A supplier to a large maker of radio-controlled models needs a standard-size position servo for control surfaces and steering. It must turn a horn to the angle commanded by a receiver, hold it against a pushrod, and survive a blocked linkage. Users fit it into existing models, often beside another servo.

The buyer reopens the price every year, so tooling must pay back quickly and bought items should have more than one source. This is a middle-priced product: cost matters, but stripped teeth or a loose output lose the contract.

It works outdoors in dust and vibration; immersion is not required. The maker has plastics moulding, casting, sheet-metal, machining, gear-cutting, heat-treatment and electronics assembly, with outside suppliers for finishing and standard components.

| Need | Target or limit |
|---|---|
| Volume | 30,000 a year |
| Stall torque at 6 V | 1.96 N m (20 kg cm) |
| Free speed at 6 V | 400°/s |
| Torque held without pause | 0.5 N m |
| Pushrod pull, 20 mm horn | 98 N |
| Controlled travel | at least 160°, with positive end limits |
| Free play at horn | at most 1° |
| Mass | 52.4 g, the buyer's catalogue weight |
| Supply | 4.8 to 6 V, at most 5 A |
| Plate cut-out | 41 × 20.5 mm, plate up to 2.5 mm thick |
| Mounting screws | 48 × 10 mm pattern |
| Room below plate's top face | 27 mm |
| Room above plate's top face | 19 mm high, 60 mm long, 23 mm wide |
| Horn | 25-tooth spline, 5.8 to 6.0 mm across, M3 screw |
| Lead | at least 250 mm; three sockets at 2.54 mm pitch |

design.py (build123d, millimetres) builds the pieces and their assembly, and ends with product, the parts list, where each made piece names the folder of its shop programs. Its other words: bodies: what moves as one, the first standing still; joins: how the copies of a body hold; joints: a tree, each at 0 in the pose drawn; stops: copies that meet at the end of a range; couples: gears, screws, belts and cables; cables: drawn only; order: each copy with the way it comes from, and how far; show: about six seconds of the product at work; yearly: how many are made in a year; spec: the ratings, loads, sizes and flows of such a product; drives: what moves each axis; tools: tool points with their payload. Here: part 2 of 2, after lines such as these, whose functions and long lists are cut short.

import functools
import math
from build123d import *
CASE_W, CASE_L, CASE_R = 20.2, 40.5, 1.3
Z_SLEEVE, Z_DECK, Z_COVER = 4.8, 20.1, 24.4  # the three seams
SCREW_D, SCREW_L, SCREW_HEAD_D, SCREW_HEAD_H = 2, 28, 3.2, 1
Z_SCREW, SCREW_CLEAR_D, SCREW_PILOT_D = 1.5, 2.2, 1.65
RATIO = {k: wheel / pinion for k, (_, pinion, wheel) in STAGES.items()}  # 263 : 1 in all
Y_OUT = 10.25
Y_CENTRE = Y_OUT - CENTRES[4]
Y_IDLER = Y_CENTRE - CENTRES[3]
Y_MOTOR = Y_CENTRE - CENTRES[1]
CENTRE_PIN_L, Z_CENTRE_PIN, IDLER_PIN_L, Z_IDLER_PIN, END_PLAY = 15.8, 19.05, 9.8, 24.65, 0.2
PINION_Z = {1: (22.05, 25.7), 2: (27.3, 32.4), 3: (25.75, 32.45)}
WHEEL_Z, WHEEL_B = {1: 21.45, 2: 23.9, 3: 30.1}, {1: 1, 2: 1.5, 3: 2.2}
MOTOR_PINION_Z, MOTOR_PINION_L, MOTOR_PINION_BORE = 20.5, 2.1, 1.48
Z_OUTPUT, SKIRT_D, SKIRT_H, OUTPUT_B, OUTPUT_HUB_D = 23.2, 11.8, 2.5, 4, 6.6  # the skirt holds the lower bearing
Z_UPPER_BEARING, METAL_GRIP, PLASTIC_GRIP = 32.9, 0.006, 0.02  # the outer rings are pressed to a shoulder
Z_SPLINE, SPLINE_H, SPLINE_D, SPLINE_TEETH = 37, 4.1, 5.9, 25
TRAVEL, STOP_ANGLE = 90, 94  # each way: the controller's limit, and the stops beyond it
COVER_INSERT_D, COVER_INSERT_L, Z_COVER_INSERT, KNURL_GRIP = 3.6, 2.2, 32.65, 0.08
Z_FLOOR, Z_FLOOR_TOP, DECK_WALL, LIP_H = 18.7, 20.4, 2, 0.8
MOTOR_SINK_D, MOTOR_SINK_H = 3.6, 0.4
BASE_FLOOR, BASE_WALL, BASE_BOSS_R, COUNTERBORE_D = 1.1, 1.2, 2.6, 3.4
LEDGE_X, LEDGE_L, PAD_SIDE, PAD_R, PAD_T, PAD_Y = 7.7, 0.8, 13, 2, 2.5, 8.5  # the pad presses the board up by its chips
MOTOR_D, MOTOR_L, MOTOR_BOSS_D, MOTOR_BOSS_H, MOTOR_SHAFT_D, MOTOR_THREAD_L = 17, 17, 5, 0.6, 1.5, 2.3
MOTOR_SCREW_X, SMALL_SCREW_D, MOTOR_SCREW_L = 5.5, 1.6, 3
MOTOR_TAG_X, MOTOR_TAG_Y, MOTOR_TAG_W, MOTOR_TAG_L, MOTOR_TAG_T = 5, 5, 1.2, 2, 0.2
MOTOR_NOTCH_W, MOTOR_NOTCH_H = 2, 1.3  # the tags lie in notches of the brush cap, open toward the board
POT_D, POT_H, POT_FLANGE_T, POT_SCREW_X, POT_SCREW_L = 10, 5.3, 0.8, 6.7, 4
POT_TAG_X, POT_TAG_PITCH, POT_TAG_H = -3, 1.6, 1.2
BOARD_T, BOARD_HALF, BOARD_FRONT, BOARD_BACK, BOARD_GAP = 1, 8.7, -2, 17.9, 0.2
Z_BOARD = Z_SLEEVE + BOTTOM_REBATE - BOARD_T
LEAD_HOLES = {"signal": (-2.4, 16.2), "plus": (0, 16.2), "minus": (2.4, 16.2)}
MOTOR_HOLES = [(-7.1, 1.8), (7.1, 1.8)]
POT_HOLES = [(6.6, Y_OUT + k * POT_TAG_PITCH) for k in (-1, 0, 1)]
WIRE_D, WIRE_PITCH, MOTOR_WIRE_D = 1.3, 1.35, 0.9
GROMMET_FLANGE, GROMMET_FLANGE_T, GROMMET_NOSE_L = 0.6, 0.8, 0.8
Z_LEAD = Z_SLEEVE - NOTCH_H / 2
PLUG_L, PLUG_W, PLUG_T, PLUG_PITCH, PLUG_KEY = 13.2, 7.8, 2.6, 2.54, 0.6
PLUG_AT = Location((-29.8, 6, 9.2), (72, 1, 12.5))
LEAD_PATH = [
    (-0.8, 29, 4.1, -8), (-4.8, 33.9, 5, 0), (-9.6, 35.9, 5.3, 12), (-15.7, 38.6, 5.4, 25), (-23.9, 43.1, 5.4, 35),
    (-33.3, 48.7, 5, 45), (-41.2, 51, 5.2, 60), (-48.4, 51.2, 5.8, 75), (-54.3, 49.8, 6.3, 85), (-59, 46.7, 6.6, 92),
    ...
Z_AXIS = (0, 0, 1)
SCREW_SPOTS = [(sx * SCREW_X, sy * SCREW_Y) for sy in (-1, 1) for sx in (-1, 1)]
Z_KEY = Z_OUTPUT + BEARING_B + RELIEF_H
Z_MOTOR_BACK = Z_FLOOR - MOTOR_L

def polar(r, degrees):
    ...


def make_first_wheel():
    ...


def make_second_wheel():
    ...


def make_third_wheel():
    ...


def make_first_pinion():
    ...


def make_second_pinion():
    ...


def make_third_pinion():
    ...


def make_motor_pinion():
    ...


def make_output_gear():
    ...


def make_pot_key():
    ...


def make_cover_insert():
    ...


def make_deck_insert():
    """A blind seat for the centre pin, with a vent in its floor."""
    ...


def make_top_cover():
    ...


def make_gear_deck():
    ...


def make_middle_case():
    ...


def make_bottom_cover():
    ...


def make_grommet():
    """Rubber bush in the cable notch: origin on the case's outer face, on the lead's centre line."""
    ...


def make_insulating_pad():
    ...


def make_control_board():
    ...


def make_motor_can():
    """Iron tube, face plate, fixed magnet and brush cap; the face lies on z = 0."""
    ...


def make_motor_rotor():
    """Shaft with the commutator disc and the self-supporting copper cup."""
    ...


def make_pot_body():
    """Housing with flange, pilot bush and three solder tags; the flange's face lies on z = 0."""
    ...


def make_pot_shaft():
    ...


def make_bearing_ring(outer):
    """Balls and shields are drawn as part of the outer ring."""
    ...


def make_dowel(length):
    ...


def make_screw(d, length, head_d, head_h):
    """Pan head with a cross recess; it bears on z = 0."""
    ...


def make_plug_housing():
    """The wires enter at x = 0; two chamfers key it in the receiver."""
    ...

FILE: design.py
def make_plug_contact():
    """Crimp barrel and box socket."""
    along = Plane.YZ.offset
    with BuildPart() as contact:
        with BuildSketch(along(1)):
            Rectangle(1.7, 1.6)
            Circle(WIRE_D / 2, mode=Mode.SUBTRACT)
        extrude(amount=4)
        with BuildSketch(along(5)):
            Rectangle(1.3, 1.3)
            Rectangle(0.64, 0.64, mode=Mode.SUBTRACT)
        extrude(amount=PLUG_L - 5.8)
    return contact.part


# ---------------------------------------------------------------- wiring

def lead_wire(side, hole):
    """One wire of the ribbon, from its hole in the board to its contact; side is -1, 0 or 1 across the ribbon."""
    y_wall = CASE_L / 2
    way = [[[*hole, Z_BOARD - WIRE_D / 2], [0, 1, 0]],
           [[side * WIRE_PITCH, y_wall - BASE_WALL - GROMMET_FLANGE_T, Z_LEAD], [0, 1, 0]],
           [[side * WIRE_PITCH, y_wall + GROMMET_FLANGE_T + GROMMET_NOSE_L, Z_LEAD], [0, 1, 0]]]
    middle = [Vector(0, way[-1][0][1], Z_LEAD), *[Vector(p[:3]) for p in LEAD_PATH], PLUG_AT.position]
    points = [Vector(way[-1][0])]
    for before, here, after, (*_, roll) in zip(middle, middle[1:], middle[2:], LEAD_PATH):
        ahead = (after - before).normalized()
        right = ahead.cross(Vector(0, 0, 1)).normalized()
        flat, upright = polar(side * WIRE_PITCH, roll)
        points.append(here + right * flat + right.cross(ahead) * upright)
    mouth, crimp = ((PLUG_AT * Pos(x, side * PLUG_PITCH)).position for x in (0, 3))
    points.append(mouth)
    for before, here, after in zip(points, points[1:], points[2:]):
        way.append([list(here), list(((after - here).normalized() + (here - before).normalized()).normalized())])
    way += [[list(p), list((crimp - mouth).normalized())] for p in (mouth, crimp)]
    return [["frame", *stop] for stop in way]


def motor_wire(hole):
    x, y, z = math.copysign(MOTOR_TAG_X, hole[0]), Y_MOTOR + MOTOR_TAG_Y, Z_MOTOR_BACK + MOTOR_NOTCH_H - MOTOR_TAG_T - MOTOR_WIRE_D / 2
    return [["frame", [x, y, z], [0, 1, 0]], ["frame", [x, y + MOTOR_TAG_L, z], [0, 1, 0]], ["frame", [*hole, Z_BOARD], [0.06 * x, 0.5, 1]]]


def pot_wire(hole):
    """From its tag, round a loop that lets the board be lifted out, and down to its hole; the three lie one above another."""
    (x, y), bend, y_loop, z_tag = hole, 2.3, 5.3, Z_FLOOR - POT_H - 0.6
    z, near = z_tag - (POT_HOLES[-1][1] - y) / 2, POT_TAG_X + 0.15 + bend
    way = [([near - bend, y, z_tag - (z_tag - z) / 4], [1, 0, (z - z_tag) / 5]), ([near, y - bend, z], [0, -1, 0]), ([near, y_loop, z], [0, -1, 0]),
           ([(near + x) / 2, y_loop - (x - near) / 2, z], [1, 0, 0]), ([x, y_loop, z], [0, 1, 0]), ([x, y - bend, z], [0, 1, 0]),
           ([x, y, z - bend], [0, 0, -1]), ([x, y, Z_BOARD + BOARD_T], [0, 0, -1])]
    return [["frame", *stop] for stop in way]


def on_axis(y, z, flipped=False, tooth=90):
    """A gear's place, with its first tooth at that angle."""
    return Location((0, y, z), (0, 0, tooth)) * Rot(180 if flipped else 0, 0, 0)


if __name__ == "__main__":
    case_screw = make_screw(SCREW_D, SCREW_L, SCREW_HEAD_D, SCREW_HEAD_H)
    motor_screw = make_screw(SMALL_SCREW_D, MOTOR_SCREW_L, 3.2, 1.3)
    pot_screw = make_screw(SMALL_SCREW_D, POT_SCREW_L, 3.2, 1)
    cover_insert, contact = make_cover_insert(), make_plug_contact()
    inner_ring, outer_ring = make_bearing_ring(False), make_bearing_ring(True)
    assembly = Compound(children=[
        Location((0, 0, 0)) * make_bottom_cover(),  # Bottom cover-1
        Location((0, 0, Z_SLEEVE)) * make_middle_case(),  # Middle case-1
        Location((0, 0, 0)) * make_gear_deck(),  # Gear deck-1
        Location((0, 0, 0)) * make_top_cover(),  # Top cover-1
        *[Location((x, y, Z_SCREW), (180, 0, 0)) * case_screw for x, y in SCREW_SPOTS],  # Case screw
        Location((0, Y_MOTOR, Z_FLOOR)) * make_motor_can(),  # Motor can-1
        Location((0, Y_MOTOR, Z_FLOOR)) * make_motor_rotor(),  # Motor rotor-1
        *[Location((x, Y_MOTOR, Z_FLOOR_TOP - MOTOR_SINK_H)) * motor_screw for x in (-MOTOR_SCREW_X, MOTOR_SCREW_X)],  # Motor screw
        on_axis(Y_MOTOR, MOTOR_PINION_Z, tooth=-90) * make_motor_pinion(),  # Motor pinion-1
        on_axis(Y_CENTRE, WHEEL_Z[1]) * make_first_wheel(),  # First wheel-1
        on_axis(Y_CENTRE, PINION_Z[1][1], True) * make_first_pinion(),  # First pinion-1
        on_axis(Y_IDLER, WHEEL_Z[2]) * make_second_wheel(),  # Second wheel-1
        on_axis(Y_IDLER, PINION_Z[2][1], True) * make_second_pinion(),  # Second pinion-1
        on_axis(Y_CENTRE, WHEEL_Z[3]) * make_third_wheel(),  # Third wheel-1
        on_axis(Y_CENTRE, PINION_Z[3][0]) * make_third_pinion(),  # Third pinion-1
        on_axis(Y_OUT, Z_OUTPUT) * make_output_gear(),  # Output gear-1
        Location((0, Y_CENTRE, Z_CENTRE_PIN)) * make_dowel(CENTRE_PIN_L),  # Centre pin-1
        Location((0, Y_IDLER, Z_IDLER_PIN)) * make_dowel(IDLER_PIN_L),  # Idler pin-1
        on_axis(Y_CENTRE, PINION_Z[1][0], True) * make_deck_insert(),  # Deck insert-1
        *[Location((0, y, Z_COVER_INSERT)) * cover_insert for y in (Y_CENTRE, Y_IDLER)],  # Cover insert
        Location((0, Y_OUT, Z_UPPER_BEARING)) * inner_ring,  # Bearing inner ring-1
        Location((0, Y_OUT, Z_UPPER_BEARING)) * outer_ring,  # Bearing outer ring-1
        Location((0, Y_OUT, Z_OUTPUT)) * inner_ring,  # Bearing inner ring-2
        Location((0, Y_OUT, Z_OUTPUT)) * outer_ring,  # Bearing outer ring-2
        on_axis(Y_OUT, Z_KEY) * make_pot_key(),  # Potentiometer key-1
        Location((0, Y_OUT, Z_FLOOR)) * make_pot_body(),  # Potentiometer body-1
        on_axis(Y_OUT, Z_FLOOR) * make_pot_shaft(),  # Potentiometer shaft-1
        *[Location((x, Y_OUT, Z_FLOOR - POT_FLANGE_T), (180, 0, 0)) * pot_screw for x in (-POT_SCREW_X, POT_SCREW_X)],  # Potentiometer screw
        Location((0, 0, Z_BOARD)) * make_control_board(),  # Control board-1
        Location((0, PAD_Y, BASE_FLOOR)) * make_insulating_pad(),  # Insulating pad-1
        Location((0, CASE_L / 2, Z_LEAD)) * make_grommet(),  # Grommet-1
        PLUG_AT * make_plug_housing(),  # Plug housing-1
        *[PLUG_AT * Pos(0, k * PLUG_PITCH) * contact for k in (-1, 0, 1)],  # Plug contact
    ])

MOTOR = "coreless DC motor 1717, 17 x 17, shaft 1.5, 6 V, 1.25 ohm, 2.9 mN m/A, 19400 rpm, 13.6 mN m and 4.8 A stalled"
POT = "servo potentiometer 10 mm, 5k linear, 220 degrees, flange mount, blade shaft"
PLUG = "servo plug, JR type, 3 crimp sockets at 2.54, 3 A, 5 A peak"
BEARING = "ball bearing MR106ZZ 6 x 10 x 3"
NYLON = {"material": "PA6-GF30", "finish": "#262626 plastic"}
GEAR_STEEL = {"material": "case-hardening steel 16MnCr5", "finish": "blackened steel"}
DOWEL = {"material": "hardened steel, 60 HRC", "finish": "ground steel"}


def self_tapping(d, pitch, length):
    return [{"male": True, "d": d, "pitch": -pitch, "from": [0, 0, 0], "to": [0, 0, -length]}]


def hinge(name, y, z, **more):
    return {"name": name, "type": "hinge", "on": "frame", "moves": name, "at": [0, y, z], "axis": Z_AXIS, **more}


def from_above(*copies, travel=20):
    return {"put": list(copies), "from": Z_AXIS, "travel": travel}


def from_below(*copies, travel=20):
    return {"put": list(copies), "from": [0, 0, -1], "travel": travel}


product = {
    "name": "Standard digital RC servo, 20 kg cm",
    "yearly": 30000,
    "pieces": {
        "Top cover": {"folder": "top_cover", **NYLON},
        "Gear deck": {"folder": "gear_deck", **NYLON},
        "Bottom cover": {"folder": "bottom_cover", **NYLON},
        "Middle case": {"folder": "middle_case", "material": "aluminium 6063-T6", "finish": "silver anodised aluminium"},
        "Output gear": {"folder": "output_gear", **GEAR_STEEL, "finish": "brass"},
        "First wheel": {"folder": "first_wheel", "material": "aluminium 7075-T6", "finish": "aluminium"},
        "Second wheel": {"folder": "second_wheel", **GEAR_STEEL},
        "Third wheel": {"folder": "third_wheel", **GEAR_STEEL},
        "First pinion": {"folder": "first_pinion", **GEAR_STEEL},
        "Second pinion": {"folder": "second_pinion", **GEAR_STEEL},
        "Third pinion": {"folder": "third_pinion", **GEAR_STEEL},
        "Motor pinion": {"folder": "motor_pinion", "material": "brass C360", "finish": "brass"},
        "Deck insert": {"folder": "deck_insert", "material": "brass C360", "finish": "brass"},
        "Cover insert": {"folder": "cover_insert", "material": "brass C360", "finish": "brass"},
        "Potentiometer key": {"folder": "pot_key", "material": "PA6", "finish": "white plastic"},
        "Grommet": {"folder": "grommet", "material": "rubber NBR", "finish": "black rubber"},
        "Insulating pad": {"folder": "insulating_pad", "material": "foam", "finish": "black foam"},
        "Control board": {"folder": "control_board", "material": "FR4", "finish": "green"},
        "Motor can": {"bought": MOTOR, "material": "steel, nickel plated", "finish": "nickel", "grams": 15,
                      "threads": [{"male": False, "d": SMALL_SCREW_D, "pitch": 0.35, "from": [x, 0, 0], "to": [x, 0, -MOTOR_THREAD_L]} for x in (-MOTOR_SCREW_X, MOTOR_SCREW_X)]},
        "Motor rotor": {"bought": MOTOR, "material": "copper winding on a stainless steel shaft", "finish": "copper", "grams": 2},
        "Potentiometer body": {"bought": POT, "material": "PBT", "finish": "black plastic", "grams": 0.9},
        "Potentiometer shaft": {"bought": POT, "material": "brass", "finish": "brass", "grams": 0.8},
        "Bearing inner ring": {"bought": BEARING, "material": "bearing steel", "finish": "steel", "grams": 0.2},
        "Bearing outer ring": {"bought": BEARING, "material": "bearing steel", "finish": "steel", "grams": 0.5},
        "Centre pin": {"bought": "needle roller 2 x 15.8, G2, 0/-2 um, hardened steel, DIN 5402-3", **DOWEL, "grams": 0.39},
        "Idler pin": {"bought": "needle roller 2 x 9.8, G2, 0/-2 um, hardened steel, DIN 5402-3", **DOWEL, "grams": 0.24},
        "Case screw": {"bought": "thread-forming screw for plastics 2 x 28, small pan head, cross recess", "material": "steel", "finish": "zinc steel",
                       "grams": 0.65, "threads": self_tapping(SCREW_D, 0.6, SCREW_L)},
        "Motor screw": {"bought": "ISO7045 M1.6x3"},
        "Potentiometer screw": {"bought": "thread-forming screw for plastics 1.6 x 4, pan head, cross recess", "material": "steel", "finish": "zinc steel",
                                "grams": 0.1, "threads": self_tapping(SMALL_SCREW_D, 0.5, POT_SCREW_L)},
        "Plug housing": {"bought": PLUG, "material": "PBT", "finish": "#262626 plastic", "grams": 0.22},
        "Plug contact": {"bought": PLUG, "material": "phosphor bronze, gold plated", "finish": "gold", "grams": 0.06},
    },
    "bodies": {
        "frame": ["Bottom cover-1"],
        "output": ["Output gear-1", "Potentiometer key-1", "Potentiometer shaft-1", "Bearing inner ring-1", "Bearing outer ring-2"],
        "gear 3": ["Third wheel-1", "Third pinion-1"],
        "gear 2": ["Second wheel-1", "Second pinion-1"],
        "gear 1": ["First wheel-1", "First pinion-1"],
        "rotor": ["Motor rotor-1", "Motor pinion-1"],
    },
    # The upper bearing's outer ring and the idler pin are light push fits, which a moulded seat may leave free; shoulders shut them in
    "joins": [
        ["Motor pinion-1", "Motor rotor-1", "press"],
        *[[f"{n} pinion-1", f"{n} wheel-1", "press"] for n in ("First", "Second", "Third")],
        *[[copy, "Output gear-1", "press"] for copy in ("Potentiometer key-1", "Bearing outer ring-2")],
        *[[copy, "Gear deck-1", "press"] for copy in ("Deck insert-1", "Idler pin-1")],
        *[[copy, "Top cover-1", "press"] for copy in ("Cover insert-1", "Cover insert-2", "Bearing outer ring-1")],
        ["Centre pin-1", "Deck insert-1", "press"],
        *[[f"Motor screw-{k}", "Motor can-1", "glue"] for k in (1, 2)],  # thread locker
        ["Insulating pad-1", "Bottom cover-1", "glue"],
    ],
    "joints": [
        hinge("output", Y_OUT, Z_UPPER_BEARING, range=[-TRAVEL, TRAVEL]),  # the controller's limits; pulses of 1 to 2 ms use half of it
        hinge("gear 3", Y_CENTRE, WHEEL_Z[3]),
        hinge("gear 2", Y_IDLER, WHEEL_Z[2]),
        hinge("gear 1", Y_CENTRE, WHEEL_Z[1]),
        hinge("rotor", Y_MOTOR, Z_FLOOR),
    ],
    "stops": [{"joint": "output", "at": end, "between": ["Output gear-1", "Top cover-1"]} for end in (-STOP_ANGLE, STOP_ANGLE)],
    "couples": [
        {"follows": "gear 3", "drive": "output", "ratio": -RATIO[4], "between": ["Third pinion-1", "Output gear-1"]},
        {"follows": "gear 2", "drive": "gear 3", "ratio": -RATIO[3], "between": ["Second pinion-1", "Third wheel-1"]},
        {"follows": "gear 1", "drive": "gear 2", "ratio": -RATIO[2], "between": ["First pinion-1", "Second wheel-1"]},
        {"follows": "rotor", "drive": "gear 1", "ratio": -RATIO[1], "between": ["Motor pinion-1", "First wheel-1"]},
    ],
    # At 6 V, behind the 0.12 ohm of lead, bridge and shunt, the motor stalls at 4.38 A. Less the 0.25 A that the idle train takes,
    # that is 12 mN m; x 263 x 0.64 (greased, friction 0.17) = 2.02 N m, and 1.59 at 4.8 V. Idle it runs 18600 rpm; / 263 = 425 degrees a second.
    # peak is the 20 kg cm that it is sold by, a stall figure, borne for 2 s; rated is what it holds without pause, at 1.3 A and 2.1 W.
    "drives": [{"joint": "output", "by": ["Motor can-1", "Motor rotor-1"], "rated": 0.5, "peak": 1.96, "speed": 400, "brake": False}],
    "tools": [{"on": "Output gear-1", "at": [0, Y_OUT, Z_SPLINE + SPLINE_H], "payload_kg": 10}],  # a pushrod's sideways force on a 20 mm horn
    # Rails: VBAT, 4.8 to 6 V, 1.3 A without pause and 4.5 A peak, from the receiver's battery by the red and brown 22 AWG wires; +3V3, 10 mA, from the board's regulator.
    # Motor: H-bridge of four MOSFETs (5 A) on VBAT, by two 24 AWG wires. It drives, coasts, or brakes by shorting the motor;
    #   each leg's high side is locked out while its low side is on, and has 20 us to shut before that.
    # Current: a 10 milliohm shunt under the bridge, by an amplifier (0.5 V/A) to the controller's comparator, which ends each pulse at 4.5 A, in reversals too.
    #   The controller sums the winding's heat from it, and after 2 s of stall holds the current to 1.3 A.
    # Potentiometer: +3V3, ground and its wiper to the controller's analogue input, by three 30 AWG wires.
    # Command: a pulse of 1 to 2 ms on the orange wire, to the controller's timer input.
    # The controller is programmed on its test pad before the board goes in, and neutral and the current limit are then set in its memory
    # A servo has no brake, fan or stop button: it stops when its supply is taken away.
    "cables": [
        {"d": WIRE_D, "finish": "#f26a1b plastic", "through": lead_wire(-1, LEAD_HOLES["signal"])},
        {"d": WIRE_D, "finish": "#e0202a plastic", "through": lead_wire(0, LEAD_HOLES["plus"])},
        {"d": WIRE_D, "finish": "#43322d plastic", "through": lead_wire(1, LEAD_HOLES["minus"])},
        *[{"d": MOTOR_WIRE_D, "finish": colour, "through": motor_wire(hole)} for hole, colour in zip(MOTOR_HOLES, ("red plastic", "black plastic"))],
        *[{"d": 0.7, "finish": colour, "through": pot_wire(hole)} for hole, colour in zip(POT_HOLES, ("black plastic", "white plastic", "red plastic"))],
    ],
    "order": [
        {"put": ["Middle case-1"]},
        {"group": "motor", "steps": [{"put": ["Motor can-1", "Motor rotor-1"]}, from_above("Motor pinion-1")]},
        {"group": "deck", "steps": [
            {"put": ["Gear deck-1"]}, from_above("Deck insert-1", "Idler pin-1"), from_above("Centre pin-1"),
            from_below("Potentiometer body-1", "Potentiometer shaft-1"), from_below("Potentiometer screw-1", "Potentiometer screw-2"),
            from_below("@motor"), from_above("Motor screw-1", "Motor screw-2")]},
        from_above("@deck", travel=25),
        # Each pinion is turned under the press until its teeth drop into the wheel.
        *[{"group": f"gear {k}", "steps": [{"put": [f"{n} wheel-1"]}, (from_below if k == 3 else from_above)(f"{n} pinion-1")]}
          for k, n in ((1, "First"), (2, "Second"), (3, "Third"))],
        # Both bearings are pressed in by their outer rings.
        {"group": "output", "steps": [
            {"put": ["Output gear-1"]}, from_below("Potentiometer key-1"),
            from_below("Bearing inner ring-2", "Bearing outer ring-2")]},
        # Pins, bores and teeth get synthetic gear grease (PAO with PTFE, NLGI 1, 0.2 g in all) as each gear goes on.
        # The output slides on with its stop pin at mid-travel and the potentiometer at neutral.
        from_above("@gear 1"), from_above("@gear 2"), from_above("@output"), from_above("@gear 3"),
        {"group": "cover", "steps": [
            {"put": ["Top cover-1"]}, from_below("Cover insert-1", "Cover insert-2"), from_below("Bearing inner ring-1", "Bearing outer ring-1")]},
        from_above("@cover", travel=25),
        # The lead comes with its plug crimped on; it is threaded through the grommet and soldered to the board before these go in
        from_above("Plug housing-1", "Plug contact-1", "Plug contact-2", "Plug contact-3"),
        from_below("Grommet-1"), from_below("Control board-1"),
        {"group": "base", "steps": [{"put": ["Bottom cover-1"]}, from_above("Insulating pad-1")]},
        from_below("@base"),
        from_below(*[f"Case screw-{k}" for k in (1, 2, 3, 4)], travel=35),
    ],
    "show": [
        {"move": {"output": 45}, "seconds": 0.8}, {"move": {"output": -45}, "seconds": 1.2}, {"move": {"output": TRAVEL}, "seconds": 1.4},
        {"move": {"output": -TRAVEL}, "seconds": 1.6}, {"move": {"output": 0}, "seconds": 1},
    ],
    "spec": {"grams": 52.4, "volts": 6, "mates": [["Output gear-1", "M3"]], "loads": [{"joint": "output", "newton_metres": 1.96}]},
}
